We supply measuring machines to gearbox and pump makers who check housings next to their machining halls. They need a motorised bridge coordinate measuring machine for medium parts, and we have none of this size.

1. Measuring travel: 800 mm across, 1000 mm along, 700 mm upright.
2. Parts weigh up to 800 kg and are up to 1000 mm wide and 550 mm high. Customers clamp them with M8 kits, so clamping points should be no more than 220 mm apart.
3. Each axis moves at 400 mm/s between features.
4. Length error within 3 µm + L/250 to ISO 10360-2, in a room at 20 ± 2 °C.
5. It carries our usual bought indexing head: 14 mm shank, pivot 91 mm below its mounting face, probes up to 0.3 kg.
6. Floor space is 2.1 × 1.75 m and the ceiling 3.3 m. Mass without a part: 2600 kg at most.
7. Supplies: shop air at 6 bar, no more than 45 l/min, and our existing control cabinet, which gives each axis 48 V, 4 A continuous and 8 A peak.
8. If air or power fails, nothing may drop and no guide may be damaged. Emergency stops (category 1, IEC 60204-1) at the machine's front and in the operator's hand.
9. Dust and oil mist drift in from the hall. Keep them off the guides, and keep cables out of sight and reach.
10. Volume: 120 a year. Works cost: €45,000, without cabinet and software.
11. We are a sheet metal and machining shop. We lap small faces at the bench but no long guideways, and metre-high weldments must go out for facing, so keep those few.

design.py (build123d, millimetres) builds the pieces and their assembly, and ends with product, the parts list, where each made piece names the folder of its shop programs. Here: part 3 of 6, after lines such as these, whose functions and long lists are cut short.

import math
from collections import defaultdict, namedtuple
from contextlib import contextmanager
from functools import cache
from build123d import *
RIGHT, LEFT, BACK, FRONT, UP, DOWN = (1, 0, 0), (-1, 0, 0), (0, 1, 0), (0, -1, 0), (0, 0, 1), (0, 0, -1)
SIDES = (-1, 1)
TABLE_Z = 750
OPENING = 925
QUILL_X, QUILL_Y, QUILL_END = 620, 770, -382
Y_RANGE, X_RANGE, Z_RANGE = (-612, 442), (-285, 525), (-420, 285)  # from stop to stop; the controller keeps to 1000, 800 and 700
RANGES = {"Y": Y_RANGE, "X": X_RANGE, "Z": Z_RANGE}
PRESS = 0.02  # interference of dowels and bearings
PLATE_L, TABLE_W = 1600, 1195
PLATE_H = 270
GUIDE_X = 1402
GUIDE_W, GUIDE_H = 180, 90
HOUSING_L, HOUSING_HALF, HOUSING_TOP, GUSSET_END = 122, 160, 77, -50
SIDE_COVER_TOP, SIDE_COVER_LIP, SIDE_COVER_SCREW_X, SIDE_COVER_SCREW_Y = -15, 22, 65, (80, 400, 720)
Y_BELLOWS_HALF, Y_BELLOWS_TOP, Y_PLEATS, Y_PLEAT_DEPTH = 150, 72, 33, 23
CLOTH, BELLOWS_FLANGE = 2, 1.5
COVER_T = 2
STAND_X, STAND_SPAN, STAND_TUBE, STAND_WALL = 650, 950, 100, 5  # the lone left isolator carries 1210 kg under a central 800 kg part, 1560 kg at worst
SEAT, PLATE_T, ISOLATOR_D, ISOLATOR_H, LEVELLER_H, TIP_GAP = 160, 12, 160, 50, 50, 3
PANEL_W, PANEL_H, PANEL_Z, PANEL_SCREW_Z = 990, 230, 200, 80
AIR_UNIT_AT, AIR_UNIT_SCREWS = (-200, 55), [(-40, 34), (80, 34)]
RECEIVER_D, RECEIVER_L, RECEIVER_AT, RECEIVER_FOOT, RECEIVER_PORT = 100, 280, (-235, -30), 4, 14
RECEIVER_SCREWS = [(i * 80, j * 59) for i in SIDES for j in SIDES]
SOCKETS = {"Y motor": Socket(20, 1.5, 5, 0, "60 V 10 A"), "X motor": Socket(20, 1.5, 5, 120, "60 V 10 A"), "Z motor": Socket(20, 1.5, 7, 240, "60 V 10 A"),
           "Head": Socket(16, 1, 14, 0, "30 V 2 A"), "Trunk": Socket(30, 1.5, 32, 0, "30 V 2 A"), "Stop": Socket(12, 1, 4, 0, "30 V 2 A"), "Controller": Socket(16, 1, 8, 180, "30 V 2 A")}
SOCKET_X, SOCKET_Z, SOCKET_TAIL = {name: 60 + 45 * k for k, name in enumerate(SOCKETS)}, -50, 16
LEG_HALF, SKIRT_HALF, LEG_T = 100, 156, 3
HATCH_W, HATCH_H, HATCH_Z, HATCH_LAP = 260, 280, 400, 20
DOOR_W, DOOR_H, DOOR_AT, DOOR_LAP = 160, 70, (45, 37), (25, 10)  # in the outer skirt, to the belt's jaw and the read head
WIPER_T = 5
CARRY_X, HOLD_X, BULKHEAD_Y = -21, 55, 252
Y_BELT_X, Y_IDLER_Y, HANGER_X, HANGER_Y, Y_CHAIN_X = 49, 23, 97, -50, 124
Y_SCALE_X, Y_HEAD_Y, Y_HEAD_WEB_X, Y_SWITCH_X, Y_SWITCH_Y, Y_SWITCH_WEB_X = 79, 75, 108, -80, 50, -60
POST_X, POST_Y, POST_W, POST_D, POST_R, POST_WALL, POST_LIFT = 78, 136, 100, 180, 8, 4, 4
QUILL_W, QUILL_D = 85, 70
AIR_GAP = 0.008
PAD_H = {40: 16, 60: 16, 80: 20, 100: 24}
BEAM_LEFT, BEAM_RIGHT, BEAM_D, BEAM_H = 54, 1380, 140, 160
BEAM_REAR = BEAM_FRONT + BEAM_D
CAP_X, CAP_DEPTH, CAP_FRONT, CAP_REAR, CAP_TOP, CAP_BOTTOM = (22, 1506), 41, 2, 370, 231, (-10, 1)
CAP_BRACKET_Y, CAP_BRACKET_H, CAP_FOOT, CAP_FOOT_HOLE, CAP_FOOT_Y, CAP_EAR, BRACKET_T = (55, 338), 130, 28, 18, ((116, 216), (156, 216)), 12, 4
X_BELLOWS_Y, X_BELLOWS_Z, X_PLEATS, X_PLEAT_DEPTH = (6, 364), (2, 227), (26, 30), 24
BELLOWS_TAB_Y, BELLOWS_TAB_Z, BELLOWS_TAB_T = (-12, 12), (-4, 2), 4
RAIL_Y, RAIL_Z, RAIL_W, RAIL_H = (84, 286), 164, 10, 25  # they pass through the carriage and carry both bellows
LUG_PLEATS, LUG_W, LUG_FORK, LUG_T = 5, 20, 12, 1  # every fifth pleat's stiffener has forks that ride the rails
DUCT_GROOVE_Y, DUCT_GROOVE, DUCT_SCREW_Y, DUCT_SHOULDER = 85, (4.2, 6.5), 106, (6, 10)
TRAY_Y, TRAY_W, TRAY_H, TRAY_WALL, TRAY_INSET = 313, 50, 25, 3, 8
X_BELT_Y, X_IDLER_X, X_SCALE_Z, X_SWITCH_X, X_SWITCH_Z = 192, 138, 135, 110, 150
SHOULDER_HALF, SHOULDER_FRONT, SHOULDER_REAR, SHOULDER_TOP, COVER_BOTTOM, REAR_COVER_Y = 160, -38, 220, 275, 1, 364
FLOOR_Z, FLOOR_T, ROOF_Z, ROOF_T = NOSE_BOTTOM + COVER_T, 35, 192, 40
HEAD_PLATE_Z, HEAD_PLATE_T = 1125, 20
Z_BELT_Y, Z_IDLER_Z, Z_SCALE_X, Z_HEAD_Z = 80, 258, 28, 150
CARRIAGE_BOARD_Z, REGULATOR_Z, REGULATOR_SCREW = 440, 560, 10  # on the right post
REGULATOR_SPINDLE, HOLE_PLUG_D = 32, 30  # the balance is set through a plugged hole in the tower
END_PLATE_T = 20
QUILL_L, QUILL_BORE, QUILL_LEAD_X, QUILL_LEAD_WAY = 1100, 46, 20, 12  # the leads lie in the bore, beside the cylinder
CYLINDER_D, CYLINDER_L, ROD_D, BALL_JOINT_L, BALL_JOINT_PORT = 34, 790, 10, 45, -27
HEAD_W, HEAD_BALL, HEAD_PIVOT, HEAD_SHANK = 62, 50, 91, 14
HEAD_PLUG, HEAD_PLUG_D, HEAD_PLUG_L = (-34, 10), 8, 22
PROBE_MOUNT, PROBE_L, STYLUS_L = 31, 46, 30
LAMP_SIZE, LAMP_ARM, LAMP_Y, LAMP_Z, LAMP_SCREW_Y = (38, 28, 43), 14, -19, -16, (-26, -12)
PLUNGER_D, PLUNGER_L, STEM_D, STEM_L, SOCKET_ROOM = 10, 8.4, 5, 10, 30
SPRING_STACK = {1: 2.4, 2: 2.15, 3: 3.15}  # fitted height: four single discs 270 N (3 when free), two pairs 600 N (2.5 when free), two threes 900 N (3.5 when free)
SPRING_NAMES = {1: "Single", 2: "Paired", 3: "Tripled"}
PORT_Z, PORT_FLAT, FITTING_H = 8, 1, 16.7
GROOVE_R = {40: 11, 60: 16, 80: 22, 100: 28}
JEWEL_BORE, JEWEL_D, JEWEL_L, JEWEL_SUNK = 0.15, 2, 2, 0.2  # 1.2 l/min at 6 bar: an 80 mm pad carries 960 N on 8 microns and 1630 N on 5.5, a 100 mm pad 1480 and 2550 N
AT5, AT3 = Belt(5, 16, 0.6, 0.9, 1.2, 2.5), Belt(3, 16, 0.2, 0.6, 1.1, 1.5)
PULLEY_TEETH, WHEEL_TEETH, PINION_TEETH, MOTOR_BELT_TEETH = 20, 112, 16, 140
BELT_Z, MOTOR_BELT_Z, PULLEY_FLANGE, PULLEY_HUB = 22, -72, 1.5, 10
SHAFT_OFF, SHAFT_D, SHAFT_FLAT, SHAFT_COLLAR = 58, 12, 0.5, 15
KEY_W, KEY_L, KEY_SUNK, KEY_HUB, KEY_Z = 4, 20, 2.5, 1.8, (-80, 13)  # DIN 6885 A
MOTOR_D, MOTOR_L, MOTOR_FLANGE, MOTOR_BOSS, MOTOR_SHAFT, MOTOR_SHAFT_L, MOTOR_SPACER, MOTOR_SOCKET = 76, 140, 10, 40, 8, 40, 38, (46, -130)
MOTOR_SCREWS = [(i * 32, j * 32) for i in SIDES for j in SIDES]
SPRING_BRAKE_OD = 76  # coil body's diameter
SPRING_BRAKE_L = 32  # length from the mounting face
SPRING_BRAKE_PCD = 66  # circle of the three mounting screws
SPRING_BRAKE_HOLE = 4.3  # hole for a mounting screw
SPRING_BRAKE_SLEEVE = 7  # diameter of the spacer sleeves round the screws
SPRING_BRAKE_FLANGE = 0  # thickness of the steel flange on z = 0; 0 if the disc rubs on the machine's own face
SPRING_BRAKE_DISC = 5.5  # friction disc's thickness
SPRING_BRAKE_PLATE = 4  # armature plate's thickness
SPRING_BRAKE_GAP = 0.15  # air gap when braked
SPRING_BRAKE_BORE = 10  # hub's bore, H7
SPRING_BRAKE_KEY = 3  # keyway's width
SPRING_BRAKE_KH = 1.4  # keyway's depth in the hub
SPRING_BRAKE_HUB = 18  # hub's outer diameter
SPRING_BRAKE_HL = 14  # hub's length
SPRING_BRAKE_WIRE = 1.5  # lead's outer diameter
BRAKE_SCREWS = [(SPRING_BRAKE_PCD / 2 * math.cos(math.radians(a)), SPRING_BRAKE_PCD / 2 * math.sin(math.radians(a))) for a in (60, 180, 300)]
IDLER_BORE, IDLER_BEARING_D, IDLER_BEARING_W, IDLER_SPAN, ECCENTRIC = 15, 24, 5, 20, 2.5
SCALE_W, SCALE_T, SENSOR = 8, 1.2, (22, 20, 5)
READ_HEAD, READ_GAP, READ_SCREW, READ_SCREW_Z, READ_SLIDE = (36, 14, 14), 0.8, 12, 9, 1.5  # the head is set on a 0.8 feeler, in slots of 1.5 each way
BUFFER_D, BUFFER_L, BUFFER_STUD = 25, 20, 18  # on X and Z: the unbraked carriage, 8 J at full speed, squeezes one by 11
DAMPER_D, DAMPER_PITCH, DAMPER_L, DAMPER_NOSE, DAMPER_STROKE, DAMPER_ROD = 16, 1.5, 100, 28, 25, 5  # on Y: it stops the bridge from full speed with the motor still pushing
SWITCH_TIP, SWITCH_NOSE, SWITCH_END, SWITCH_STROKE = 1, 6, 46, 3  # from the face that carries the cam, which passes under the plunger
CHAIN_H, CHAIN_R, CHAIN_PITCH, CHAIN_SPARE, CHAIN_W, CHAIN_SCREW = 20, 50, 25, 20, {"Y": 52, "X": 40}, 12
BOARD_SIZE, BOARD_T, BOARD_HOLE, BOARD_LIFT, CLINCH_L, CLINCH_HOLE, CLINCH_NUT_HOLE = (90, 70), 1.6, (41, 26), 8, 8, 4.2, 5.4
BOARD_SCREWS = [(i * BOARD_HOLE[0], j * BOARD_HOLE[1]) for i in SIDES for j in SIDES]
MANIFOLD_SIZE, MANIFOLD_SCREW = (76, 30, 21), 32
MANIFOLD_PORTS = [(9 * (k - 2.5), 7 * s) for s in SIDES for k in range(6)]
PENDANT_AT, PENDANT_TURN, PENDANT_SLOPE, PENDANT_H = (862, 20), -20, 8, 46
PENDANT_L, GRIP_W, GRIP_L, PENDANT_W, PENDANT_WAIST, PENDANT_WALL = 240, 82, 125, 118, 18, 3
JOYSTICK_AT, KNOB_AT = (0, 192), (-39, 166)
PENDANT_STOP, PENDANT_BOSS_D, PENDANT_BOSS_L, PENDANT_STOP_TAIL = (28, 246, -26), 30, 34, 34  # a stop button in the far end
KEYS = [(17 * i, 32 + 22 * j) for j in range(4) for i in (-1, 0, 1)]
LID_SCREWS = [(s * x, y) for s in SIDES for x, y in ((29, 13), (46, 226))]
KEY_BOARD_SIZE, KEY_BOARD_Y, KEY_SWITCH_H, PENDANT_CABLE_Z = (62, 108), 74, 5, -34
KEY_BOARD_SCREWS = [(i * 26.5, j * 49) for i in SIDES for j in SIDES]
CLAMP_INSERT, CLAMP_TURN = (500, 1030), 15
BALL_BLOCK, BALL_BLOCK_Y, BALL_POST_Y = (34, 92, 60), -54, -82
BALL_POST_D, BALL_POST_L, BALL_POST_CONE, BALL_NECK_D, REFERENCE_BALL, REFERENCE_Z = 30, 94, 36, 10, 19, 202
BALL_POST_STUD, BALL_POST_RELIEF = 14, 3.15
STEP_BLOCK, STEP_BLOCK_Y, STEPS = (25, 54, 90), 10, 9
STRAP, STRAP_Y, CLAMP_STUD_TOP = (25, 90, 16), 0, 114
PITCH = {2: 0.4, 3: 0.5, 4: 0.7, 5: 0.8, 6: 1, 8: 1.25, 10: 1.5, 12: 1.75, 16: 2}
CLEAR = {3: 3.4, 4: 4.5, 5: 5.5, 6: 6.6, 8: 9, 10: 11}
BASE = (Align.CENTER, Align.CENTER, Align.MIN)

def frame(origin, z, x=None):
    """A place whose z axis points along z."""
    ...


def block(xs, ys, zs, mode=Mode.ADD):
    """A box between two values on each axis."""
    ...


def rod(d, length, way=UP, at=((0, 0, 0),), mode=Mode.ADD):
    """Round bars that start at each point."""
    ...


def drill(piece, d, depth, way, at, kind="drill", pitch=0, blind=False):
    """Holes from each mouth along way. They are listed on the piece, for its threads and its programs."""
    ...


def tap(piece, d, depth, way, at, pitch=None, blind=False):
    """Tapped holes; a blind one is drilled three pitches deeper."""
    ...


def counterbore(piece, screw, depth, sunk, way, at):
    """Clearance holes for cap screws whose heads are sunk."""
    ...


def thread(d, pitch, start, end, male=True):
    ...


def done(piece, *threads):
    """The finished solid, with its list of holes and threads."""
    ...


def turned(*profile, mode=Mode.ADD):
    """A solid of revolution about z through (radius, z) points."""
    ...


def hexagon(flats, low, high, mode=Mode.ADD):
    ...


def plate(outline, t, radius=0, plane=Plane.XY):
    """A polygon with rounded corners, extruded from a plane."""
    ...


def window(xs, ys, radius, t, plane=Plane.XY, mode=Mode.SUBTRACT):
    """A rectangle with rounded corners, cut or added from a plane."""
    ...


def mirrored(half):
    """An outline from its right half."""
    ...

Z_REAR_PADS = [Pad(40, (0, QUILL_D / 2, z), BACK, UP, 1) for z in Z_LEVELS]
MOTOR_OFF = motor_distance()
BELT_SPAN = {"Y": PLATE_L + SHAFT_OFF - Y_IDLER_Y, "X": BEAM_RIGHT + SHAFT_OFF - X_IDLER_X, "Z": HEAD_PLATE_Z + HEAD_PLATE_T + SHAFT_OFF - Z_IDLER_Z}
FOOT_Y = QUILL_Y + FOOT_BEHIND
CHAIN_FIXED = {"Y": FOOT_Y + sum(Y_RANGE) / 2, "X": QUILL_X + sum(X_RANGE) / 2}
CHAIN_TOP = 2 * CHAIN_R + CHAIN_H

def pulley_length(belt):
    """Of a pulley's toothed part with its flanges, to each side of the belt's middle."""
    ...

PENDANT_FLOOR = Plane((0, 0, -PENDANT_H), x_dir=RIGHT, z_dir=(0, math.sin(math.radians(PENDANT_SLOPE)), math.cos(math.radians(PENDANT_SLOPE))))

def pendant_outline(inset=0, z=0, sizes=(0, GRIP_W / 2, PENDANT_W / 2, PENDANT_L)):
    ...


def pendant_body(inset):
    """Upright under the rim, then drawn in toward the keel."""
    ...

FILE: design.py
@cache
def make_controller_case():
    with BuildPart() as case:
        add(pendant_body(0))
        rod(PENDANT_BOSS_D, PENDANT_BOSS_L, FRONT, [PENDANT_STOP])  # hollow boss of the stop button
        rod(PENDANT_BOSS_D - 2 * PENDANT_WALL, PENDANT_BOSS_L - PENDANT_WALL, FRONT, [Vector(PENDANT_STOP) + Vector(FRONT) * PENDANT_WALL], Mode.SUBTRACT)
        add(pendant_body(PENDANT_WALL), mode=Mode.SUBTRACT)
        for x, y in LID_SCREWS:  # bosses in the corners
            add(pendant_body(1) & Solid.make_box(18, 18, 16, Plane((x - 9 + math.copysign(4, x), y - 9 + math.copysign(4, y - GRIP_L), -16))))
        drill(case, 2.3, 11, DOWN, [(x, y, 0) for x, y in LID_SCREWS], blind=True)
        drill(case, 8, 20, BACK, [(0, 0, PENDANT_CABLE_Z)])  # for the cord grip
        drill(case, 16.2, PENDANT_WALL, FRONT, [PENDANT_STOP])
    return done(case)


@cache
def make_controller_lid():
    with BuildPart() as lid:
        extrude(pendant_outline(1.5), amount=COVER_T, dir=UP)
        drill(lid, CLEAR[3], COVER_T, UP, [(x, y, 0) for x, y in LID_SCREWS])
        drill(lid, 10, COVER_T, UP, [(x, y, 0) for x, y in KEYS])
        drill(lid, 36.4, COVER_T, UP, [(*JOYSTICK_AT, 0)])
        drill(lid, 7.3, COVER_T, UP, [(*KNOB_AT, 0)])
        drill(lid, CLINCH_HOLE, COVER_T, UP, [(x, KEY_BOARD_Y + y, 0) for x, y in KEY_BOARD_SCREWS])
    return done(lid)


# Reference ball

@cache
def make_ball_block():
    with BuildPart() as foot:
        Box(*BALL_BLOCK, align=BASE)
        chamfer(foot.edges().filter_by(Axis.X).group_by(Axis.Z)[-1].sort_by(Axis.Y)[-1], 14)
        tap(foot, 8, 18, DOWN, [(0, BALL_POST_Y - BALL_BLOCK_Y, BALL_BLOCK[2])], blind=True)
    return done(foot)


BALL_POST_TOP = REFERENCE_Z - BALL_BLOCK[2] - 11


@cache
def make_ball_post():
    r, neck, end = BALL_POST_D / 2, BALL_NECK_D / 2, -BALL_POST_STUD
    with BuildPart() as post:
        turned((0, end), (3.1, end), (4, end + 0.9), (4, -BALL_POST_RELIEF), (3, -BALL_POST_RELIEF), (3, 0), (r - 0.5, 0), (r, 0.5), (r, BALL_POST_L), (neck, BALL_POST_L + BALL_POST_CONE), (neck, BALL_POST_TOP), (0, BALL_POST_TOP))
        tap(post, 4, 8, DOWN, [(0, 0, BALL_POST_TOP)], blind=True)
    return done(post, thread(8, PITCH[8], (0, 0, end), (0, 0, -BALL_POST_RELIEF)))


# Bought parts: fasteners

def shank(d, length):
    return [(0, -length), (0.4 * d, -length), (d / 2, 0.1 * d - length), (d / 2, 0)]


@cache
def cap_screw(d, length):
    r, key = {3: (2.75, 2.5), 4: (3.5, 3), 5: (4.25, 4), 6: (5, 5), 10: (8, 8)}[d]
    with BuildPart() as screw:
        turned(*shank(d, length), (r, 0), (r, 0.9 * d), (r - 0.1 * d, d), (0, d))
        hexagon(key, 0.45 * d, d, Mode.SUBTRACT)
    return screw.part


@cache
def button_screw(d, length):
    r, h, key = {3: (2.85, 1.65, 2), 4: (3.8, 2.2, 2.5), 5: (4.75, 2.75, 3), 6: (5.25, 3.3, 4)}[d]
    with BuildPart() as screw:
        with BuildSketch(Plane.XZ):
            with BuildLine():
                Polyline((0.62 * key, h), (0, h), *shank(d, length), (r, 0), (r, 0.15 * h))
                RadiusArc((r, 0.15 * h), (0.62 * key, h), -r)
            make_face()
        revolve(axis=Axis.Z)
        hexagon(key, 0.4 * h, h, Mode.SUBTRACT)
    return screw.part


@cache
def make_shoulder_screw():
    d, length = DUCT_SHOULDER
    with BuildPart() as screw:  # ISO 7379; z = 0 under the shoulder
        turned(*shank(5, 9.5), (d / 2, 0), (d / 2, length), (5, length), (5, length + 4.1), (4.6, length + 4.5), (0, length + 4.5))
        hexagon(3, length + 2.1, length + 4.5, Mode.SUBTRACT)
    return done(screw, thread(5, PITCH[5], (0, 0, 0), (0, 0, -9.5)))


@cache
def set_screw(d, length):
    with BuildPart() as screw:
        turned(*shank(d, length), (0, 0))
        hexagon(d / 2, -0.4 * min(length, 2 * d), 0, Mode.SUBTRACT)
    return screw.part


@cache
def hexagon_bolt(d, length):
    with BuildPart() as bolt:
        turned(*shank(d, length), (0, 0))
        hexagon(1.5 * d, 0, 0.625 * d)
    return bolt.part


@cache
def tapping_screw(d, length):
    with BuildPart() as screw:
        turned((0, -length), (0.1 * d, -length), (d / 2, 0.8 * d - length), (d / 2, 0), (2.75, 0), (2.75, 1.4), (1.8, 2.4), (0, 2.4))
        for a, b in ((1.4, 0.3), (0.3, 1.4)):
            block((-a, a), (-b, b), (1, 2.4), Mode.SUBTRACT)
    return screw.part


@cache
def threaded_rod(d, length):
    with BuildPart() as bar:
        turned(*shank(d, length), (0, 0))
    return bar.part


@cache
def nut(d, flats, h):
    r, edge = flats / 2, 0.06 * flats
    with BuildPart() as blank:
        turned((d / 2, 0), (r - 0.1, 0), (r * 1.2, edge), (r * 1.2, h - edge), (r - 0.1, h), (d / 2, h))
        hexagon(flats, 0, h, Mode.INTERSECT)
    return blank.part


@cache
def ring(bore, outside, h):
    """A washer, a spacer or a bearing's ring."""
    with BuildPart() as sleeve:
        turned((bore / 2, 0), (outside / 2, 0), (outside / 2, h), (bore / 2, h))
    return sleeve.part


@cache
def dowel(d, length):
    with BuildPart() as pin:
        Cylinder(d / 2, length, align=BASE)
        chamfer(pin.edges().filter_by(GeomType.CIRCLE), 0.1 * d)
    return pin.part


STANDOFF_STUD = {3: 4, 4: 6, 5: 8}


@cache
def standoff(d, length):
    with BuildPart() as post:
        hexagon({3: 5.5, 4: 7, 5: 8}[d], 0, length)
        rod(d, STANDOFF_STUD[d], DOWN)
        tap(post, d, min(3 * d, length - 1.5), DOWN, [(0, 0, length)])
    return done(post, thread(d, PITCH[d], (0, 0, 0), (0, 0, -STANDOFF_STUD[d])))


@cache
def disc_springs(nested):
    """Discs turned alternately: four single ones, two nested pairs or two nested threes."""
    r, bore, t, cones = PLUNGER_D / 2, STEM_D / 2 + 0.1, 0.5 * nested, 4 if nested == 1 else 2
    step = SPRING_STACK[nested] / cones
    rise = step - t
    outside = [p for k in range(0, cones, 2) for p in ((r, k * step), (r, k * step + t), (bore + 0.1, (k + 1) * step), (r, (k + 1) * step + rise))]
    inside = [p for k in range(0, cones, 2) for p in ((bore, k * step + rise), (bore, (k + 2) * step - rise), (r - 0.1, (k + 2) * step))]
    with BuildPart() as stack:
        turned(*outside, (r, cones * step), *inside[-2::-1])
        for k in range(1, nested):  # where nested discs lie on each other
            seam = [(r, 0.5 * k), (bore + 0.3, 0.5 * k + rise), (bore + 0.3, 0.5 * k + rise + 0.03), (r, 0.5 * k + 0.03)]
            turned(*seam, mode=Mode.SUBTRACT)
            turned(*((x, 2 * step - z) for x, z in seam), mode=Mode.SUBTRACT)
    return stack.part


@cache
def lock_nut(d, flats, h, crown):
    with BuildPart() as blank:
        add(nut(d, flats, h))
        turned((d / 2, h), (0.48 * flats, h), (0.42 * flats, crown), (d / 2, crown))
    return blank.part


@cache
def make_clinch_nut():
    r = CLINCH_NUT_HOLE / 2
    with BuildPart() as clinch:  # z = 0 on the sheet
        turned((2, -0.9), (r, -0.9), (r, 0), (3.95, 0), (3.95, 2), (2, 2))
    return clinch.part


@cache
def make_parallel_key():
    with BuildPart() as key:
        with BuildSketch():
            SlotOverall(KEY_L, KEY_W)
        extrude(amount=KEY_W)
    return key.part


@cache
def make_hole_plug():
    r, wall, deep = HOLE_PLUG_D / 2, 1.4, 10
    with BuildPart() as plug:  # z = 0 on the sheet's outside
        turned((0, 0), (r - wall, 0), (r - wall, -deep), (r - 0.5, -deep), (r + 0.5, -COVER_T - 1), (r, -COVER_T), (r, 0), (r + 2.5, 0), (r + 2, 1.5), (0, 1.5))
        with Locations([Pos(0, 0, -deep) * Rot(0, 0, 60 * k) for k in range(3)]):
            Box(2 * r + 2, 1.5, deep - 1, align=BASE, mode=Mode.SUBTRACT)
    return plug.part


@cache
def blanking_plug(d):
    with BuildPart() as plug:
        turned(*shank(d, 12), (d / 2 + 1, 0), (d / 2 + 1, 6), (0, 6))
    return plug.part


# Bought parts: stand and air supply

@cache
def make_levelling_foot():
    with BuildPart() as foot:  # z = 0 is the floor
        turned((0, 0), (50, 0), (50, 6), (16, 22), (11, 26), (8, 26), (8, 115), (0, 115))
        hexagon(24, 26, 35)
    return done(foot, thread(16, PITCH[16], (0, 0, 35), (0, 0, 115)))


@cache
def make_isolator():
    r, h = ISOLATOR_D / 2, ISOLATOR_H
    with BuildPart() as mount:
        turned(*shank(16, 20), (r, 0), (r, 4), (r - 8, 8), (r - 12, h / 2), (r - 8, h - 8), (r - 4, h - 4), (r - 4, h), (0, h))
    return done(mount, thread(16, PITCH[16], (0, 0, 0), (0, 0, -20)))


@cache
def make_tube_plug():
    w, inner = STAND_TUBE / 2, STAND_TUBE / 2 - STAND_WALL
    with BuildPart() as plug:
        window((-w, w), (-w, w), 2 * STAND_WALL, 4, mode=Mode.ADD)
        window((2 - inner, inner - 2), (2 - inner, inner - 2), 3, 16, Plane.XY.offset(-16), Mode.ADD)
        for z in (-5, -10, -15):  # ribs, 1 larger when free, fold back in the tube
            window((-inner - PRESS, inner + PRESS), (-inner - PRESS, inner + PRESS), STAND_WALL, 1, Plane.XY.offset(z), Mode.ADD)
        window((4 - inner, inner - 4), (4 - inner, inner - 4), 2, 16, Plane.XY.offset(-16))
    return plug.part


@cache
def make_air_service_unit():
    """Shut-off valve, two filters, regulator and pressure switch on a wall plate; the air leaves at +x."""
    with BuildPart() as unit:
        block((-100, 100), (-20, 44), (0, 3))
        for x in range(-80, 81, 40):
            window((x - 20, x + 20), (-20, 20), 4, 44, Plane.XY.offset(3), Mode.ADD)
        rod(34, 85, FRONT, [(-40, -20, 26), (0, -20, 26)])  # bowls
        rod(26, 32, BACK, [(40, 20, 28), (-80, 20, 28)])  # knobs
        rod(36, 14, UP, [(40, 0, 47)])  # gauge
        rod(13, 14, RIGHT, [(100, 0, 26), (-114, 0, 26)])
        drill(unit, 6, 12, LEFT, [(114, 0, 26)])
        tap(unit, 12, 10, RIGHT, [(-114, 0, 26)], 1.337)  # G1/4 inlet
        drill(unit, CLEAR[4], 3, UP, [(x, y, 0) for x, y in AIR_UNIT_SCREWS])
    return unit.part


@cache
def make_air_receiver():
    """It stands on z = 0; the air comes in at +x through a check valve."""
    r, half = RECEIVER_D / 2, RECEIVER_L / 2
    axis, (foot_x, foot_y) = RECEIVER_FOOT + r, RECEIVER_SCREWS[-1]
    with BuildPart() as vessel:
        rod(RECEIVER_D, RECEIVER_L, RIGHT, [(-half, 0, axis)])
        fillet(vessel.edges().filter_by(GeomType.CIRCLE), 30)
        for s in SIDES:
            block((s * foot_x - 10, s * foot_x + 10), (-foot_y - 8, foot_y + 8), (0, RECEIVER_FOOT))
            block((s * foot_x - 2, s * foot_x + 2), (-30, 30), (0, r / 2))
            rod(13, RECEIVER_PORT, (s, 0, 0), [(s * half, 0, axis)])
            drill(vessel, 6, 12, (-s, 0, 0), [(s * (half + RECEIVER_PORT), 0, axis)])
        drill(vessel, CLEAR[5], RECEIVER_FOOT, UP, [(x, y, 0) for x, y in RECEIVER_SCREWS])
    return vessel.part


@cache
def panel_socket(name):
    d, pitch, _, key, _ = SOCKETS[name]
    r = d / 2
    with BuildPart() as socket:
        turned((0, -SOCKET_TAIL), (r, -SOCKET_TAIL), (r, 0), (r + 2.5, 0), (r + 2.5, 3), (r + 0.5, 3), (r + 0.5, 14), (r - 2, 14), (r - 2, 4), (0, 4))
        with PolarLocations(r - 2.5, 1, 90 + key):
            with Locations((0, 0, 4)):
                Box(2, 2, 10, align=BASE)
    return done(socket, thread(d, pitch, (0, 0, 0), (0, 0, -SOCKET_TAIL)))


@cache
def make_stop_button():
    with BuildPart() as button:
        turned((0, -47), (10.5, -47), (10.5, -13), (11, -13), (11, 0), (14.75, 0), (14.75, 11), (9, 11), (9, 20), (20, 22), (20, 33), (14, 38), (0, 39))
    return done(button, thread(22, 1.5, (0, 0, 0), (0, 0, -13)))


@cache
def make_controller_stop_button():
    with BuildPart() as button:
        turned((0, -PENDANT_STOP_TAIL), (7.5, -PENDANT_STOP_TAIL), (7.5, -11), (8, -11), (8, 0), (10, 0), (10, 5), (6.5, 5), (6.5, 13), (15, 14), (15, 22), (11, 26), (0, 27))
    return done(button, thread(16, 1, (0, 0, 0), (0, 0, -11)))


@cache
def make_push_in_fitting():
    with BuildPart() as fitting:
        turned((1.25, -4), (2.5, -4), (2.5, 0), (4.9, 0), (4.9, 14.5), (3.2, 14.5), (3.2, 15.7), (4.5, 15.7), (4.5, FITTING_H), (2, FITTING_H), (2, 1.7), (1.25, 1.7))
        hexagon(10, 0, 1.7)
    return done(fitting, thread(5, PITCH[5], (0, 0, 0), (0, 0, -4)))


@cache
def make_manifold():
    w, d, h = MANIFOLD_SIZE
    with BuildPart() as manifold:
        Box(w, d, h, align=BASE)
        rod(8, 3, UP, [(x, y, h) for x, y in MANIFOLD_PORTS])
        drill(manifold, 4, 14, DOWN, [(x, y, h + 3) for x, y in MANIFOLD_PORTS])
        drill(manifold, 6, w, RIGHT, [(-w / 2, 8, h / 2), (-w / 2, -8, h / 2)])
        drill(manifold, 6, 2 * 8, BACK, [(0, -8, h / 2)])
        drill(manifold, CLEAR[4], h, UP, [(s * MANIFOLD_SCREW, 0, 0) for s in SIDES])
    return manifold.part


@cache
def make_balance_regulator():
    with BuildPart() as regulator:  # the air comes in at -y and leaves at +y
        block((-17, 17), (-8, 50), (0, 3))
        block((-17, 17), (14, 50), (3, 38))
        rod(26, 30, UP, [(0, REGULATOR_SPINDLE, 38)])
        drill(regulator, 4, 36, BACK, [(0, 14, 22)])
        drill(regulator, CLEAR[4], 3, UP, [(s * REGULATOR_SCREW, 0, 0) for s in SIDES])
    return regulator.part

@cache
def make_balance_cylinder():
    r = CYLINDER_D / 2
    with BuildPart() as barrel:  # z = 0 is its shoulder; the air above the piston carries the quill
        turned((0, -CYLINDER_L), (r, -CYLINDER_L), (r, 0), (11, 0), (11, 22), (ROD_D / 2 + 0.03, 22), (ROD_D / 2 + 0.03, -20), (16, -20), (16, 10 - CYLINDER_L), (0, 10 - CYLINDER_L))
        drill(barrel, 4, 10, UP, [(0, 0, -CYLINDER_L)])  # vent
    return done(barrel, thread(22, 1.5, (0, 0, 0), (0, 0, 22)))


@cache
def make_balance_rod():
    r, piston, end = ROD_D / 2, QUILL_END + QUILL_L + Z_RANGE[0] - 8 - HEAD_PLATE_Z, 10 - BALL_JOINT_L
    with BuildPart() as hanger:  # hollow, with its piston; z = 0 under the mast head
        turned((0, piston - 20), (15.97, piston - 20), (15.97, piston), (r, piston), (r, end), (2, end), (2, piston + 5), (0, piston + 5))
        drill(hanger, 3, r, RIGHT, [(0, 0, piston + 7)])
    return done(hanger, thread(10, PITCH[10], (0, 0, end), (0, 0, end - 12)))


@cache
def make_ball_joint():
    with BuildPart() as joint:  # it takes the air in at its side
        turned((0, -BALL_JOINT_L), (10, -BALL_JOINT_L), (12, -34), (12, -20), (8, -14), (8, -5), (11, -5), (11, 0), (5, 0), (5, 32), (0, 32))
        rod(9, 20, RIGHT, [(0, 0, BALL_JOINT_PORT)])
        drill(joint, 4, 22, LEFT, [(20, 0, BALL_JOINT_PORT)])
        tap(joint, 10, 12, UP, [(0, 0, -BALL_JOINT_L)], blind=True)
    return done(joint, thread(10, PITCH[10], (0, 0, 0), (0, 0, 32)))


@cache
def make_cable_clip():
    with BuildPart() as clip:
        Box(28, 28, 2, align=BASE)
        block((-4, 4), (-5.5, 5.5), (2, 11))
        rod(7.2, 8, RIGHT, [(-4, 0, 6)], Mode.SUBTRACT)
    return clip.part


# Bought parts: drives

def servo_motor(brake):
    """z = 0 on the flange's face, the shaft toward +z, the socket toward +x."""
    r, end = MOTOR_D / 2, -MOTOR_FLANGE - MOTOR_L
    with BuildPart() as stator:
        window((-r, r), (-r, r), 5, MOTOR_FLANGE, Plane.XY.offset(-MOTOR_FLANGE), Mode.ADD)
        turned((0, end), (r - 1, end), (r - 0.2, end + 1), (r - 0.2, 0), (MOTOR_BOSS / 2, 0), (MOTOR_BOSS / 2, 2), (0, 2))
        rod(16, MOTOR_SOCKET[0], RIGHT, [(0, 0, MOTOR_SOCKET[1])])
        rod(48.6, MOTOR_L - 19.8, UP, [(0, 0, end + 14.9)], Mode.SUBTRACT)
        drill(stator, MOTOR_SHAFT + 0.06, 20, DOWN, [(0, 0, 2)])
        drill(stator, MOTOR_SHAFT + 0.06, 15 if brake else 10, DOWN, [(0, 0, end + 15)])
        tap(stator, 5, MOTOR_FLANGE, DOWN, [(x, y, 0) for x, y in MOTOR_SCREWS])
        if brake:
            tap(stator, 4, 10, UP, [(x, -y, end) for x, y in BRAKE_SCREWS])
    return done(stator)


def servo_rotor(brake):
    r, end = MOTOR_SHAFT / 2, -MOTOR_FLANGE - MOTOR_L
    tail = end - SPRING_BRAKE_HL if brake else end + 6
    with BuildPart() as rotor:
        turned((0, tail), (r, tail), (r, end + 15), (24, end + 15), (24, -15), (r, -15), (r, MOTOR_SHAFT_L - 0.5), (r - 0.5, MOTOR_SHAFT_L), (0, MOTOR_SHAFT_L))
        block((r - SHAFT_FLAT, r), (-r, r), (3, MOTOR_SHAFT_L), Mode.SUBTRACT)
        if brake:  # keyed rear shaft
            rod(SPRING_BRAKE_BORE, end - 0.5 - tail, UP, [(0, 0, tail)])
            block((0, SPRING_BRAKE_BORE / 2 + 1.2), (-SPRING_BRAKE_KEY / 2, SPRING_BRAKE_KEY / 2), (tail + 1, end - 2))
    return rotor.part


@cache
def make_motor():
    return servo_motor(False)


@cache
def make_motor_rotor():
    return servo_rotor(False)


@cache
def make_quill_motor():
    return servo_motor(True)


@cache
def make_quill_motor_rotor():
    return servo_rotor(True)


def spring_brake_helper(d, low, high):
    """Upright round bars where the three screws pass."""
    with BuildPart() as bars:
        with Locations(*[(SPRING_BRAKE_PCD / 2 * math.cos(math.radians(a)), SPRING_BRAKE_PCD / 2 * math.sin(math.radians(a)), (low + high) / 2) for a in (90, 210, 330)]):
            Cylinder(d / 2, high - low)
    return bars.part


def make_spring_brake_body():
    low = SPRING_BRAKE_FLANGE + SPRING_BRAKE_DISC + SPRING_BRAKE_PLATE + SPRING_BRAKE_GAP
    with BuildPart() as body:
        with Locations((0, 0, (low + SPRING_BRAKE_L) / 2)):
            Cylinder(SPRING_BRAKE_OD / 2, SPRING_BRAKE_L - low)
        chamfer(body.edges().group_by(Axis.Z)[-1], 0.01 * SPRING_BRAKE_OD)
        with Locations((0, 0, SPRING_BRAKE_L)):
            Cylinder(SPRING_BRAKE_PCD * 0.36, 1.6, mode=Mode.SUBTRACT)  # shallow recess on the back
        add(spring_brake_helper(SPRING_BRAKE_SLEEVE, 0, low + 1))
        if SPRING_BRAKE_FLANGE:
            with Locations((0, 0, SPRING_BRAKE_FLANGE / 2)):
                Cylinder(SPRING_BRAKE_OD / 2, SPRING_BRAKE_FLANGE)
        with Locations((0, 0, SPRING_BRAKE_L / 2)):
            Cylinder(SPRING_BRAKE_HUB / 2 + 0.5, SPRING_BRAKE_L, mode=Mode.SUBTRACT)
        add(spring_brake_helper(SPRING_BRAKE_HOLE, 0, SPRING_BRAKE_L), mode=Mode.SUBTRACT)
        with Locations((0, -SPRING_BRAKE_OD / 2, low + 0.3 * (SPRING_BRAKE_L - low))):
            Box(2 * SPRING_BRAKE_WIRE + 1, 6, SPRING_BRAKE_WIRE + 1, mode=Mode.SUBTRACT)  # where the leads come out
    return body.part


def make_spring_brake_plate():
    low = SPRING_BRAKE_FLANGE + SPRING_BRAKE_DISC
    with BuildPart() as plate:
        with Locations((0, 0, low + SPRING_BRAKE_PLATE / 2)):
            Cylinder(SPRING_BRAKE_OD / 2 - 0.5, SPRING_BRAKE_PLATE)
            Cylinder(SPRING_BRAKE_HUB / 2 + 0.5, SPRING_BRAKE_PLATE, mode=Mode.SUBTRACT)
        add(spring_brake_helper(SPRING_BRAKE_SLEEVE + 0.4, low, low + SPRING_BRAKE_PLATE), mode=Mode.SUBTRACT)  # it slides on the sleeves
    return plate.part


def make_spring_brake_rotor():
    with BuildPart() as rotor:
        with Locations((0, 0, SPRING_BRAKE_FLANGE + SPRING_BRAKE_DISC / 2)):
            Cylinder((SPRING_BRAKE_PCD - SPRING_BRAKE_SLEEVE) / 2 - 1, SPRING_BRAKE_DISC)
        with Locations((0, 0, SPRING_BRAKE_FLANGE + SPRING_BRAKE_HL / 2)):
            Cylinder(SPRING_BRAKE_HUB / 2, SPRING_BRAKE_HL)
            Cylinder(SPRING_BRAKE_BORE / 2, SPRING_BRAKE_HL, mode=Mode.SUBTRACT)
            Box(SPRING_BRAKE_KEY, SPRING_BRAKE_BORE / 2 + SPRING_BRAKE_KH, SPRING_BRAKE_HL, align=(Align.CENTER, Align.MIN, Align.CENTER), mode=Mode.SUBTRACT)
    return rotor.part


def make_spring_brake_leads():
    low = SPRING_BRAKE_FLANGE + SPRING_BRAKE_DISC + SPRING_BRAKE_PLATE + SPRING_BRAKE_GAP
    with BuildPart() as leads:
        with Locations(*[Location((x, -SPRING_BRAKE_OD / 2 - 6, low + 0.3 * (SPRING_BRAKE_L - low)), (90, 0, 0)) for x in (-0.55 * SPRING_BRAKE_WIRE, 0.55 * SPRING_BRAKE_WIRE)]):
            Cylinder(SPRING_BRAKE_WIRE / 2, 17.5)
    return leads.part


def tooth_corners(belt, play=0):
    """Of one tooth: along the belt from its middle, and outward from the pitch line."""
    root, tip = belt.tip / 2 + belt.height * math.tan(math.radians(25)) + play, belt.tip / 2 + play
    land, deep = -belt.land - play / 6, -belt.land - belt.height - play
    return [(-root, land), (-tip, deep), (tip, deep), (root, land)]


def toothed_rim(belt, teeth):
    """Teeth and flanges about z = 0, with a groove at +x."""
    r, half = teeth * belt.pitch / math.tau, pulley_length(belt)
    corners = [((k * belt.pitch + u) / r, r + h) for k in range(teeth) for u, h in tooth_corners(belt, 0.15)]
    plate([(h * math.cos(a), h * math.sin(a)) for a, h in corners], 2 * half, plane=Plane.XY.offset(-half))
    rod(2 * round(r + 2), PULLEY_FLANGE, UP, [(0, 0, -half), (0, 0, half - PULLEY_FLANGE)])


def pulley(belt, teeth, bore, hub):
    half = pulley_length(belt)
    with BuildPart() as wheel:
        toothed_rim(belt, teeth)
        rod(hub, PULLEY_HUB, DOWN, [(0, 0, -half)])
        drill(wheel, bore, 2 * half + PULLEY_HUB, DOWN, [(0, 0, half)])
        if bore == SHAFT_D:
            block((0, bore / 2 + KEY_HUB), (-KEY_W / 2, KEY_W / 2), (-half - PULLEY_HUB, half), Mode.SUBTRACT)
        tap(wheel, 4, (hub - bore + 1) / 2, LEFT, [(hub / 2, 0, -half - PULLEY_HUB / 2)])
    return done(wheel)


@cache
def make_drive_pulley():
    return pulley(AT5, PULLEY_TEETH, SHAFT_D, 26)


@cache
def make_reduction_wheel():
    return pulley(AT3, WHEEL_TEETH, SHAFT_D, 26)


@cache
def make_motor_pinion():
    return pulley(AT3, PINION_TEETH, MOTOR_SHAFT, 19)


@cache
def make_idler_pulley():
    half, lip = pulley_length(AT5), IDLER_SPAN / 2 - IDLER_BEARING_W
    with BuildPart() as wheel:
        toothed_rim(AT5, PULLEY_TEETH)
        drill(wheel, IDLER_BEARING_D - 3, 2 * half, DOWN, [(0, 0, half)])
        for s in SIDES:
            drill(wheel, IDLER_BEARING_D - PRESS / 2, half - lip, (0, 0, s), [(0, 0, s * lip)])
    return wheel.part


def toothed_belt(belt, first, second, span):
    """Round a pulley at the origin and one at x = -span, with a tooth at +x."""
    r1, r2 = (teeth * belt.pitch / math.tau for teeth in (first, second))
    leave = math.pi / 2 + math.asin((r1 - r2) / span)
    run = span * math.sin(leave)
    half = r1 * leave + run + r2 * (math.pi - leave)

    def point(s, h):
        if s > half:
            x, y = point(2 * half - s, h)
            return x, -y
        along = s - r1 * leave
        if along > run:
            a = leave + (along - run) / r2
            return (r2 + h) * math.cos(a) - span, (r2 + h) * math.sin(a)
        a, along = min(s / r1, leave), max(along, 0)
        return (r1 + h) * math.cos(a) - along * math.sin(a), (r1 + h) * math.sin(a) + along * math.cos(a)

    joints = [point(s, belt.back) for s in (r1 * leave, r1 * leave + run, 2 * half - r1 * leave - run, 2 * half - r1 * leave)]
    inside = [point(k * belt.pitch + u, h) for k in range(round(2 * half / belt.pitch)) for u, h in tooth_corners(belt)]
    with BuildPart() as loop:
        with BuildLine() as back:
            Line(joints[0], joints[1])
            ThreePointArc(joints[1], point(half, belt.back), joints[2])
            Line(joints[2], joints[3])
            ThreePointArc(joints[3], point(0, belt.back), joints[0])
        add(Solid.extrude(Face(back.wire(), [Wire.make_polygon(inside)]), (0, 0, belt.width)).translate((0, 0, -belt.width / 2)), clean=False)
    return loop.part


@cache
def make_motor_belt():
    return toothed_belt(AT3, WHEEL_TEETH, PINION_TEETH, MOTOR_OFF)


@cache
def axis_belt(axis):
    return toothed_belt(AT5, PULLEY_TEETH, PULLEY_TEETH, BELT_SPAN[axis])


SCALE_L = {axis: high - low + 50 for axis, (low, high) in RANGES.items()}


@cache
def scale_tape(axis):
    with BuildPart() as tape:
        Box(SCALE_L[axis], SCALE_W, SCALE_T, align=BASE)
    return tape.part


@cache
def make_read_head():
    with BuildPart() as head:  # z = 0 is the guide's face
        with Locations((0, 0, SCALE_T + READ_GAP)):
            Box(*READ_HEAD, align=BASE)
        tap(head, 3, 9, FRONT, [(s * READ_SCREW, READ_HEAD[1] / 2, READ_SCREW_Z) for s in SIDES])
    return done(head)


@cache
def make_buffer():
    with BuildPart() as buffer:
        turned(*shank(6, BUFFER_STUD), (BUFFER_D / 2, 0), (BUFFER_D / 2, BUFFER_L), (0, BUFFER_L))
    return done(buffer, thread(6, PITCH[6], (0, 0, 0), (0, 0, -BUFFER_STUD)))


def plunger_cavity(nose, r, stroke):
    """The inside of a body in which a rod of radius r slides up, between the stops of its collar."""
    return [(0, nose + 7 + stroke), (r + 0.83, nose + 7 + stroke), (r + 0.83, nose + 4), (r + 0.03, nose + 4), (r + 0.03, nose)]


def plunger_collar(nose, r):
    return [(r, nose + 4), (r + 0.8, nose + 4), (r + 0.8, nose + 7), (0, nose + 7)]


@cache
def make_limit_switch():
    with BuildPart() as switch:  # z = 0 is the face that carries the cam
        turned(*plunger_cavity(SWITCH_NOSE, 2, SWITCH_STROKE), (4, SWITCH_NOSE), (4, SWITCH_END), (0, SWITCH_END))
    return done(switch, thread(8, 1, (0, 0, SWITCH_NOSE), (0, 0, SWITCH_END)))


@cache
def make_switch_plunger():
    with BuildPart() as plunger:
        turned((0, SWITCH_TIP + 2), (2, SWITCH_TIP + 2), *plunger_collar(SWITCH_NOSE, 2))
        with Locations((0, 0, SWITCH_TIP + 2)):
            Sphere(2, arc_size2=0, align=(Align.CENTER, Align.CENTER, Align.MAX))
    return plunger.part


@cache
def make_damper():
    r = DAMPER_D / 2
    with BuildPart() as body:  # z = 0 is its nose, which is the solid stop
        turned(*plunger_cavity(0, DAMPER_ROD / 2, DAMPER_STROKE), (r - 1, 0), (r, 1), (r, DAMPER_L - 1), (r - 1, DAMPER_L), (0, DAMPER_L))
    return done(body, thread(DAMPER_D, DAMPER_PITCH, (0, 0, 1), (0, 0, DAMPER_L - 1)))


@cache
def make_damper_rod():
    r = DAMPER_ROD / 2
    with BuildPart() as piston:
        turned((0, -DAMPER_STROKE), (r - 0.5, -DAMPER_STROKE), (r, 0.5 - DAMPER_STROKE), *plunger_collar(0, r))
    return piston.part


@cache
def grommet(length, width, t):
    """For a round hole, or one with rounded corners, in a sheet from z = 0 to t."""
    with BuildPart() as rubber:
        for grow, z, h, mode in ((2, -2, 2, Mode.ADD), (0, 0, t, Mode.ADD), (2, t, 2, Mode.ADD), (-2, -2, t + 4, Mode.SUBTRACT)):
            with BuildSketch(Plane.XY.offset(z)):
                if length == width:
                    Circle(width / 2 + grow)
                else:
                    RectangleRounded(width + 2 * grow, length + 2 * grow, 5 + grow)
            extrude(amount=h, mode=mode)
    return rubber.part


@cache
def make_cord_grip():
    with BuildPart() as bush:  # z = 0 is its inner end; a barb lies behind the wall
        turned((2.5, 0), (3.8, 0), (4.8, 2.5), (4.15, 2.5), (4.15, 16), (3.2, 22), (2.5, 22))
    return bush.part


@cache
def make_temperature_sensor():
    with BuildPart() as sensor:
        Box(*SENSOR, align=BASE)
    return sensor.part


def chain_ends(axis):
    """Where the moving end and the bend's centre lie, from the fixed end; the bend stays clear of both ends over the whole travel."""
    way, at = (1, FOOT_Y + HANGER_Y) if axis == "Y" else (-1, QUILL_X)
    back, ahead = sorted(way * reach for reach in RANGES[axis])
    moving = way * (at - CHAIN_FIXED[axis]) - 2 * CHAIN_SCREW
    return moving, max(moving + ahead / 2 + 4 * CHAIN_SCREW, -back / 2) + CHAIN_SPARE


@cache
def chain_run(axis, upper):
    """The lying or the carried run of a cable chain with half of the bend; z = 0 is its floor."""
    (moving, bend), w, wall, mid = chain_ends(axis), CHAIN_W[axis] / 2, 4, CHAIN_TOP / 2
    start, floor, up = (moving, CHAIN_TOP, -1) if upper else (0, 0, 1)
    with BuildPart() as run:
        for inset, mode in ((0, Mode.ADD), (wall, Mode.SUBTRACT)):
            with BuildSketch(Plane.XZ) as side:
                with Locations((start, mid)):
                    SlotCenterToCenter(2 * (bend - start), CHAIN_TOP - 2 * inset)
                    SlotCenterToCenter(2 * (bend - start), CHAIN_TOP - 2 * CHAIN_H + 2 * inset, mode=Mode.SUBTRACT)
            extrude(side.sketch, amount=w - inset * 0.75, both=True, mode=mode)
        block((start, bend + mid), (-w, w), (floor, mid - up * 0.2), Mode.INTERSECT)
        for k in range(2, int((bend - start) / CHAIN_PITCH)):  # open between the links' cross bars
            block((start + k * CHAIN_PITCH, start + k * CHAIN_PITCH + 14), (3 - w, w - 3), (floor, mid), Mode.SUBTRACT)
        tap(run, 4, wall, (0, 0, up), [(start + CHAIN_SCREW, s * CHAIN_SCREW, floor) for s in SIDES])
    return done(run)


# Bought parts: wipers and bellows

@cache
def make_leg_wiper():
    with BuildPart() as felt:
        Box(POST_W - 2 * POST_R, WIPER_T, 24, align=BASE)
    return felt.part


@cache
def make_beam_wiper():
    with BuildPart() as felt:  # stands on the carriage's floor and meets the beam's underside
        Box(WIPER_T, 64, -FLOOR_Z - FLOOR_T - AIR_GAP, align=BASE)
    return felt.part


@cache
def make_quill_wiper():
    w, d = QUILL_W / 2 + AIR_GAP, QUILL_D / 2 + AIR_GAP
    with BuildPart() as felt:  # a frame round the quill, notched for its scale
        window((-w - 14, w + 14), (-d - 14, d + 14), 4, WIPER_T, mode=Mode.ADD)
        block((-w, w), (-d, d), (0, WIPER_T), Mode.SUBTRACT)
        block((Z_SCALE_X - 5, Z_SCALE_X + 5), (0, d + 2), (0, WIPER_T), Mode.SUBTRACT)
    return felt.part

def arch(left, right, feet, top, t):
    """An inverted U of thickness t."""
    return [(left, feet[0]), (left, top), (right, top), (right, feet[1]), (right - t, feet[1]), (right - t, top - t), (left + t, top - t), (left + t, feet[0])]


def bellows(sides, feet, top, length, pleats, depth, rails=()):
    """Along z, with a flange at each end; the roof's ridges meet the walls' valleys. Forked lugs ride the rails."""
    step = (length - 2 * BELLOWS_FLANGE) / (2 * pleats)
    fold, seat, fork = depth - CLOTH, RAIL_Z + RAIL_H, RAIL_W / 2 + 0.5
    sections = [arch(sides[0] + fold * (k % 2), sides[1] - fold * (k % 2), feet, top - fold * (1 - k % 2), CLOTH) for k in range(2 * pleats + 1)]
    wires = [Wire.make_polygon([(x, y, BELLOWS_FLANGE + k * step) for x, y in section]) for k, section in enumerate(sections)]
    lug = mirrored([(fork, seat), (fork, seat - LUG_FORK), (LUG_W / 2, seat - LUG_FORK), (LUG_W / 2, top - fold - 0.2)])
    with BuildPart() as cover:
        add(Solid.make_loft(wires, ruled=True), clean=False)
        for z in (0, length - BELLOWS_FLANGE):
            plate(arch(*sides, feet, top, depth), BELLOWS_FLANGE, plane=Plane.XY.offset(z))
        if rails:
            with BuildSketch(*(Plane.XY.offset(BELLOWS_FLANGE + 2 * k * step - LUG_T / 2) for k in range(LUG_PLEATS, pleats - 2, LUG_PLEATS))) as lugs:
                with Locations(*[(x, 0) for x in rails]):
                    Polygon(*lug, align=None)
            extrude(lugs.sketch, amount=LUG_T, dir=UP)
    return cover.part


X_BELLOWS = ((CAP_X[0] + COVER_T, QUILL_X - SHOULDER_HALF), (QUILL_X + SHOULDER_HALF, CAP_X[1] - COVER_T))
Y_BELLOWS = ((COVER_T - HOUSING_L, FOOT_Y - BULKHEAD_Y - LEG_T), (FOOT_Y + BULKHEAD_Y + LEG_T, PLATE_L + HOUSING_L - COVER_T))


@cache
def beam_bellows(k):
    length = X_BELLOWS[k][1] - X_BELLOWS[k][0]
    with BuildPart() as cover:
        add(bellows(X_BELLOWS_Y, (X_BELLOWS_Z[0],) * 2, X_BELLOWS_Z[1], length, X_PLEATS[k], X_PLEAT_DEPTH, RAIL_Y), clean=False)
        block(BELLOWS_TAB_Y, BELLOWS_TAB_Z, (0, BELLOWS_TAB_T) if k else (length - BELLOWS_TAB_T, length))  # tab by which its flange is peeled off the shoulder
    return cover.part


@cache
def guide_bellows(k):
    return bellows((-Y_BELLOWS_HALF, Y_BELLOWS_HALF), (SIDE_COVER_TOP + 0.5, 0.5 - GUIDE_H), Y_BELLOWS_TOP, Y_BELLOWS[k][1] - Y_BELLOWS[k][0], Y_PLEATS, Y_PLEAT_DEPTH)


# Bought parts: probe head. Its frame: z from the pivot

@cache
def make_head_body():
    w, low = HEAD_W / 2, HEAD_BALL / 2 + 3
    with BuildPart() as body:
        plate(mirrored([(w - 9, -w), (w, 9 - w), (w, w - 9), (w - 9, w)]), HEAD_PIVOT - low, 3, Plane.XY.offset(low))
        turned((0, low), (24, low), (40, low + 14), (40, HEAD_PIVOT - 14), (27, HEAD_PIVOT - 5), (27, HEAD_PIVOT), (0, HEAD_PIVOT), mode=Mode.INTERSECT)
        turned((0, HEAD_PIVOT), (HEAD_SHANK / 2 - 0.01, HEAD_PIVOT), (HEAD_SHANK / 2 - 0.01, HEAD_PIVOT + 18), (HEAD_SHANK / 2 - 1, HEAD_PIVOT + 19), (0, HEAD_PIVOT + 19))
        rod(HEAD_PLUG_D, HEAD_PLUG_L, DOWN, [(*HEAD_PLUG, HEAD_PIVOT)])  # the lead's plug, on its left side
        block((-HEAD_SHANK, HEAD_SHANK), (HEAD_SHANK / 2 - SHAFT_FLAT, HEAD_SHANK), (HEAD_PIVOT + 5, HEAD_PIVOT + 15), Mode.SUBTRACT)
        turned((0, low), (10.03, low), (10.03, low + 12), (14.1, low + 12), (14.1, low + 18.1), (0, low + 18.1), mode=Mode.SUBTRACT)
    return body.part


@cache
def make_head_swivel():
    r = HEAD_BALL / 2
    with BuildPart() as ball:
        Sphere(r)
        turned((0, 14), (20, 14), (20, r + 1), (22, r + 1), (22, r + 2.9), (10, r + 2.9), (10, r + 15.05), (14, r + 15.05), (14, r + 21), (0, r + 21))
        rod(HEAD_BALL + 0.6, 20, RIGHT, [(-10, 0, 0)], Mode.SUBTRACT)
        rod(10.06, 32, RIGHT, [(-16, 0, 0)], Mode.SUBTRACT)
    return ball.part


@cache
def make_head_knuckle():
    with BuildPart() as knuckle:
        Sphere(HEAD_BALL / 2)
        block((-9.9, 9.9), (-HEAD_BALL, HEAD_BALL), (-HEAD_BALL, HEAD_BALL), Mode.INTERSECT)
        rod(10, 31.8, RIGHT, [(-15.9, 0, 0)])
        rod(17, PROBE_MOUNT, BACK)
        tap(knuckle, 8, 7, FRONT, [(0, PROBE_MOUNT, 0)])  # M8 probe thread
    return done(knuckle)


@cache
def make_touch_probe():
    with BuildPart() as probe:
        turned(*shank(8, 5), (6.6, 0), (6.6, 19), (6.2, 19), (6.2, 20), (6.6, 20), (6.6, PROBE_L - 8), (2.5, PROBE_L - 2), (2.5, PROBE_L), (0, PROBE_L))
        tap(probe, 2, 5, DOWN, [(0, 0, PROBE_L)])  # M2 stylus thread
    return done(probe, thread(8, PITCH[8], (0, 0, 0), (0, 0, -5)))


@cache
def make_stylus():
    with BuildPart() as stylus:
        turned(*shank(2, 3), (1.5, 0), (1.5, 5), (0.75, 8), (0.75, STYLUS_L), (0, STYLUS_L))
        with Locations((0, 0, STYLUS_L)):
            Sphere(2)
    return done(stylus, thread(2, PITCH[2], (0, 0, 0), (0, 0, -3)))


@cache
def make_work_lamp():
    w, d, h = LAMP_SIZE
    with BuildPart() as lamp:
        block((LAMP_ARM, LAMP_ARM + w), (LAMP_Y - d / 2, LAMP_Y + d / 2), (LAMP_Z, LAMP_Z + h))
        fillet(lamp.edges(), 2)
        block((0, LAMP_ARM + 2), (LAMP_Y - 12, 6), (2, END_PLATE_T - 2))  # its foot covers the end plate's channel, but for 2 that vent the bore
        drill(lamp, 5, 10, RIGHT, [(0, 0, END_PLATE_T / 2)])  # the lead comes in here
        drill(lamp, 20, 2, UP, [(LAMP_ARM + w / 2, LAMP_Y, LAMP_Z)])  # window
        counterbore(lamp, 3, LAMP_ARM + w, LAMP_ARM + w - 4, LEFT, [(LAMP_ARM + w, y, END_PLATE_T / 2) for y in LAMP_SCREW_Y])
    return lamp.part


@cache
def make_reference_ball():
    with BuildPart() as ball:
        turned(*shank(4, 6), (3.5, 0), (3.5, 3), (0, 3))
        with Locations((0, 0, REFERENCE_Z - BALL_BLOCK[2] - BALL_POST_TOP)):
            Sphere(REFERENCE_BALL / 2)
    return done(ball, thread(4, PITCH[4], (0, 0, 0), (0, 0, -6)))


@cache
def make_step_block():
    w, d, h = STEP_BLOCK
    stairs = [(k * d / STEPS, z * h / STEPS) for k in range(STEPS) for z in (k, k + 1)]
    with BuildPart() as steps:
        plate([*stairs, (d, h), (d, 0)], w, plane=Plane.YZ.offset(-w / 2))
    return steps.part


@cache
def make_clamp_strap():
    w, length, t = STRAP
    with BuildPart() as strap:
        Box(w, length, t, align=BASE)
        window((-4.5, 4.5), (-20, 20), 4.4, t)
    return strap.part


# Bought parts: hand controller

@cache
def make_joystick():
    with BuildPart() as stick:
        turned((0, -32), (17, -32), (17, -10), (18, -10), (18, 0), (27, 0), (27, 5), (24, 11), (17, 16), (8, 19), (5, 24), (5, 32), (11, 36), (12, 54), (9, 60), (0, 61))
    return done(stick, thread(36, 1.5, (0, 0, 0), (0, 0, -10)))


@cache
def make_speed_potentiometer():
    with BuildPart() as pot:  # z = 0 behind the panel
        turned((0, -8.5), (8.25, -8.5), (8.25, 0), (3.5, 0), (3.5, 7), (3, 7), (3, 15), (0, 15))
        block((-7, 7), (-17.5, 0), (-3, -1.5))  # lugs
    return done(pot, thread(7, 0.75, (0, 0, 1), (0, 0, 7)))


@cache
def make_speed_knob():
    with BuildPart() as knob:
        turned((6.2, 0), (7.5, 0), (7.5, 3), (6.5, 14), (5.5, 15), (0, 15), (0, 12.5), (3, 12.5), (3, 5), (6.2, 3))
    return knob.part


@cache
def make_key_mat():
    with BuildPart() as mat:
        window((-24.5, 24.5), (KEYS[0][1] - 12, KEYS[-1][1] + 12), 3, 0.5, mode=Mode.ADD)
        for x, y in KEYS:
            window((x - 6.5, x + 6.5), (y - 7.5, y + 7.5), 2, 1.2, mode=Mode.ADD)
        rod(3.5, CLINCH_L - KEY_SWITCH_H - 0.35, DOWN, [(x, y, 0) for x, y in KEYS])  # each key's pin ends just over its switch
    return mat.part


# Where each copy stands, which body carries it, and in what order it goes in

PLACES, BODIES, JOINS, ORDER = defaultdict(list), defaultdict(list), [], [[]]
JOINTS, COUPLES, DRIVES, STOPS, FOLLOWERS, SLINGS = [], [], [], [], [], []
PORTS, PLUNGERS = defaultdict(list), {}


def numbers(v):
    return [round(c, 4) + 0 for c in v]


class Site:
    """A frame on one body."""

    def __init__(self, body, place):
        self.body, self.place = body, place

    def at(self, place=Pos(), body=None):
        return Site(body or self.body, self.place * place)

    def point(self, *p):
        return numbers((self.place * Pos(*p)).position)

    def way(self, v):
        return numbers((self.place * Pos(*v)).position - self.place.position)

    def add(self, name, place=Pos()):
        PLACES[name].append(self.place * place)
        BODIES[self.body].append(f"{name}-{len(PLACES[name])}")
        return BODIES[self.body][-1]

    def step(self, copies, way=UP, travel=60):
        """The copies come from way; a word in its place says how a belt or a chain is laid in. A list for travel gives the moves outward."""
        if isinstance(way, str):
            ORDER[-1].append({"put": copies, "in_place": way})
        elif isinstance(travel, list):
            ORDER[-1].append({"put": copies, "path": [self.way(move) for move in travel]})
        else:
            ORDER[-1].append({"put": copies, "from": self.way(way), "travel": travel})

    def put_all(self, name, places, way=UP, travel=60, join=None, to=()):
        copies = [self.add(name, place) for place in places]
        self.step(copies, way, travel)
        JOINS.extend([copy, other, join] for copy in copies for other in to)
        return copies

    def put(self, name, place=Pos(), way=UP, travel=60, join=None, to=()):
        return self.put_all(name, [place], way, travel, join, to)[0]

    def fit(self, name, way, at, travel=30, join=None, to=()):
        """Screws, nuts and the like, whose z axis points along way, come from there."""
        return self.put_all(name, [frame(p, way) for p in at], way, travel, join, to)

    def screws(self, kind, d, length, way, at, travel=None):
        return self.fit(f"{kind} screw M{d}x{length}", way, at, travel or length + 2)

    @contextmanager
    def group(self, name, way=UP, travel=100):
        """What is put inside is built aside, and then comes from way."""
        ORDER.append([])
        yield
        steps = ORDER.pop()
        ORDER[-1].append({"group": name, "steps": steps})
        self.step([f"@{name}"], way, travel)

    def joint(self, name, kind, moves, axis, limits=None):
        JOINTS.append({"name": name, "type": kind, "on": self.body, "moves": moves, "at": self.point(0, 0, 0), "axis": self.way(axis), **({"range": list(limits)} if limits else {})})


FLOOR = Site("base", Pos())
STAND = FLOOR.at(Pos(STAND_X, PLATE_L / 2, 0))
PANEL = STAND.at(frame((0, (STAND_SPAN + STAND_TUBE) / 2, PANEL_Z), BACK, LEFT))
TABLE = FLOOR.at(Pos(0, 0, TABLE_Z))
GUIDE = TABLE.at(Pos(GUIDE_X, 0, 0))
FOOT = GUIDE.at(Pos(0, FOOT_Y, 0), "bridge")
HATCH = FOOT.at(frame((LEG_HALF, 0, HATCH_Z), RIGHT, BACK))
DOOR = FOOT.at(frame((SKIRT_HALF, *DOOR_AT), RIGHT, BACK))
STRIP = FOOT.at(frame((-SKIRT_HALF, 0, 0), LEFT, FRONT))
RECEIVER = PANEL.at(frame((*RECEIVER_AT, 0), DOWN, RIGHT))
BRIDGE = TABLE.at(Pos(0, QUILL_Y, OPENING), "bridge")
POST = BRIDGE.at(Pos(POST_X, POST_Y, -OPENING))
CARRIAGE = BRIDGE.at(Pos(QUILL_X, 0, 0), "carriage")
QUILL = CARRIAGE.at(Pos(0, 0, QUILL_END), "quill")
HEAD = QUILL.at(Pos(0, 0, -HEAD_PIVOT))
PENDANT = TABLE.at(Pos(*PENDANT_AT, 0) * Rot(0, 0, PENDANT_TURN) * Location(PENDANT_FLOOR).inverse())
CLAMP = TABLE.at(Pos(*CLAMP_INSERT, 0) * Rot(0, 0, CLAMP_TURN))
DRIVE = {"Y": GUIDE.at(frame((Y_BELT_X, PLATE_L + SHAFT_OFF, 0), UP, BACK)), "X": BRIDGE.at(Pos(BEAM_RIGHT + SHAFT_OFF, X_BELT_Y, BEAM_H)),
         "Z": CARRIAGE.at(frame((-BELT_Z, Z_BELT_Y, HEAD_PLATE_Z + HEAD_PLATE_T + SHAFT_OFF), RIGHT, UP))}
CHAIN = {"Y": GUIDE.at(frame((Y_CHAIN_X, CHAIN_FIXED["Y"], -PLATE_H), UP, BACK)), "X": BRIDGE.at(frame((CHAIN_FIXED["X"], TRAY_Y, BRACKET_T + TRAY_WALL), UP, LEFT))}
MOVES = {"Y": "bridge", "X": "carriage", "Z": "quill"}
READ = {"Y": FOOT.at(frame((Y_SCALE_X, Y_HEAD_Y, 0), UP, FRONT)), "X": CARRIAGE.at(frame((0, BEAM_REAR, X_SCALE_Z), BACK, LEFT)),
        "Z": CARRIAGE.at(frame((Z_SCALE_X, QUILL_D / 2, Z_HEAD_Z), BACK, UP))}
MOTOR_SIDE, CLAMP_SIDE = {"Y": 1, "X": -1, "Z": -1}, {"Y": 1, "X": -1, "Z": 1}
MOTOR_TORQUE, MOTOR_PEAK, BELT_EFFICIENCY, AXIS_SPEED = 0.7, 1.4, 0.94, 400


def fit_pad(site, pad, way, travel=90):
    seat = site.at(frame(Vector(pad.at) + Vector(pad.way) * AIR_GAP, pad.way, pad.port))
    with site.group(f"air pad {len(PORTS['pad']) + 1}", way, travel):
        body = seat.put(f"Air pad {pad.d}")
        seat.put("Orifice", Pos(GROOVE_R[pad.d], 0, JEWEL_SUNK), DOWN, 5, "glue", [body])
        port = seat.at(frame((pad.d / 2 - PORT_FLAT, 0, PORT_Z), RIGHT, BACK))
        port.put("Push-in fitting", travel=10)
    PORTS["pad"].append(port.at(Pos(0, 0, FITTING_H)))


def fit_stud(site, pad):
    ball = site.at(frame(Vector(pad.at) + Vector(pad.way) * (AIR_GAP + PAD_H[pad.d]), pad.way, pad.port))
    travel = [(0, 0, 40), (math.copysign(70, pad.at[2]), 0, 0)] if pad in Z_REAR_PADS else 50
    if pad.sprung:
        with ball.group(f"preload screw {len(PLACES['Preload screw']) + 1}", UP, travel):
            ball.put("Preload plunger")
            ball.put(f"{SPRING_NAMES[pad.sprung]} disc springs", Pos(0, 0, PLUNGER_L), UP, 15)
            ball.put("Preload screw", Pos(0, 0, SPRING_STACK[pad.sprung] - SPRING_STACK[1]), UP, 15)
    else:
        ball.put("Ball stud", travel=travel)
    ball.put("Thin nut M12x1", Pos(0, 0, pad.nut - AIR_GAP), travel=travel)


def fit_bearings(site, pads, way):
    for pad in pads:
        fit_pad(site, pad, way(pad) if callable(way) else way)
        fit_stud(site, pad)


def fit_board(face, sheet):
    """A junction board on clinch standoffs, behind a sheet whose inside is z = 0."""
    face.put_all("Clinch standoff M3x8", [frame((x, y, BRACKET_T), DOWN) for x, y in BOARD_SCREWS], UP, 12, "press", [sheet])
    board_site = face.at(frame((0, 0, BRACKET_T - CLINCH_L), DOWN, RIGHT))
    screw_board(board_site)
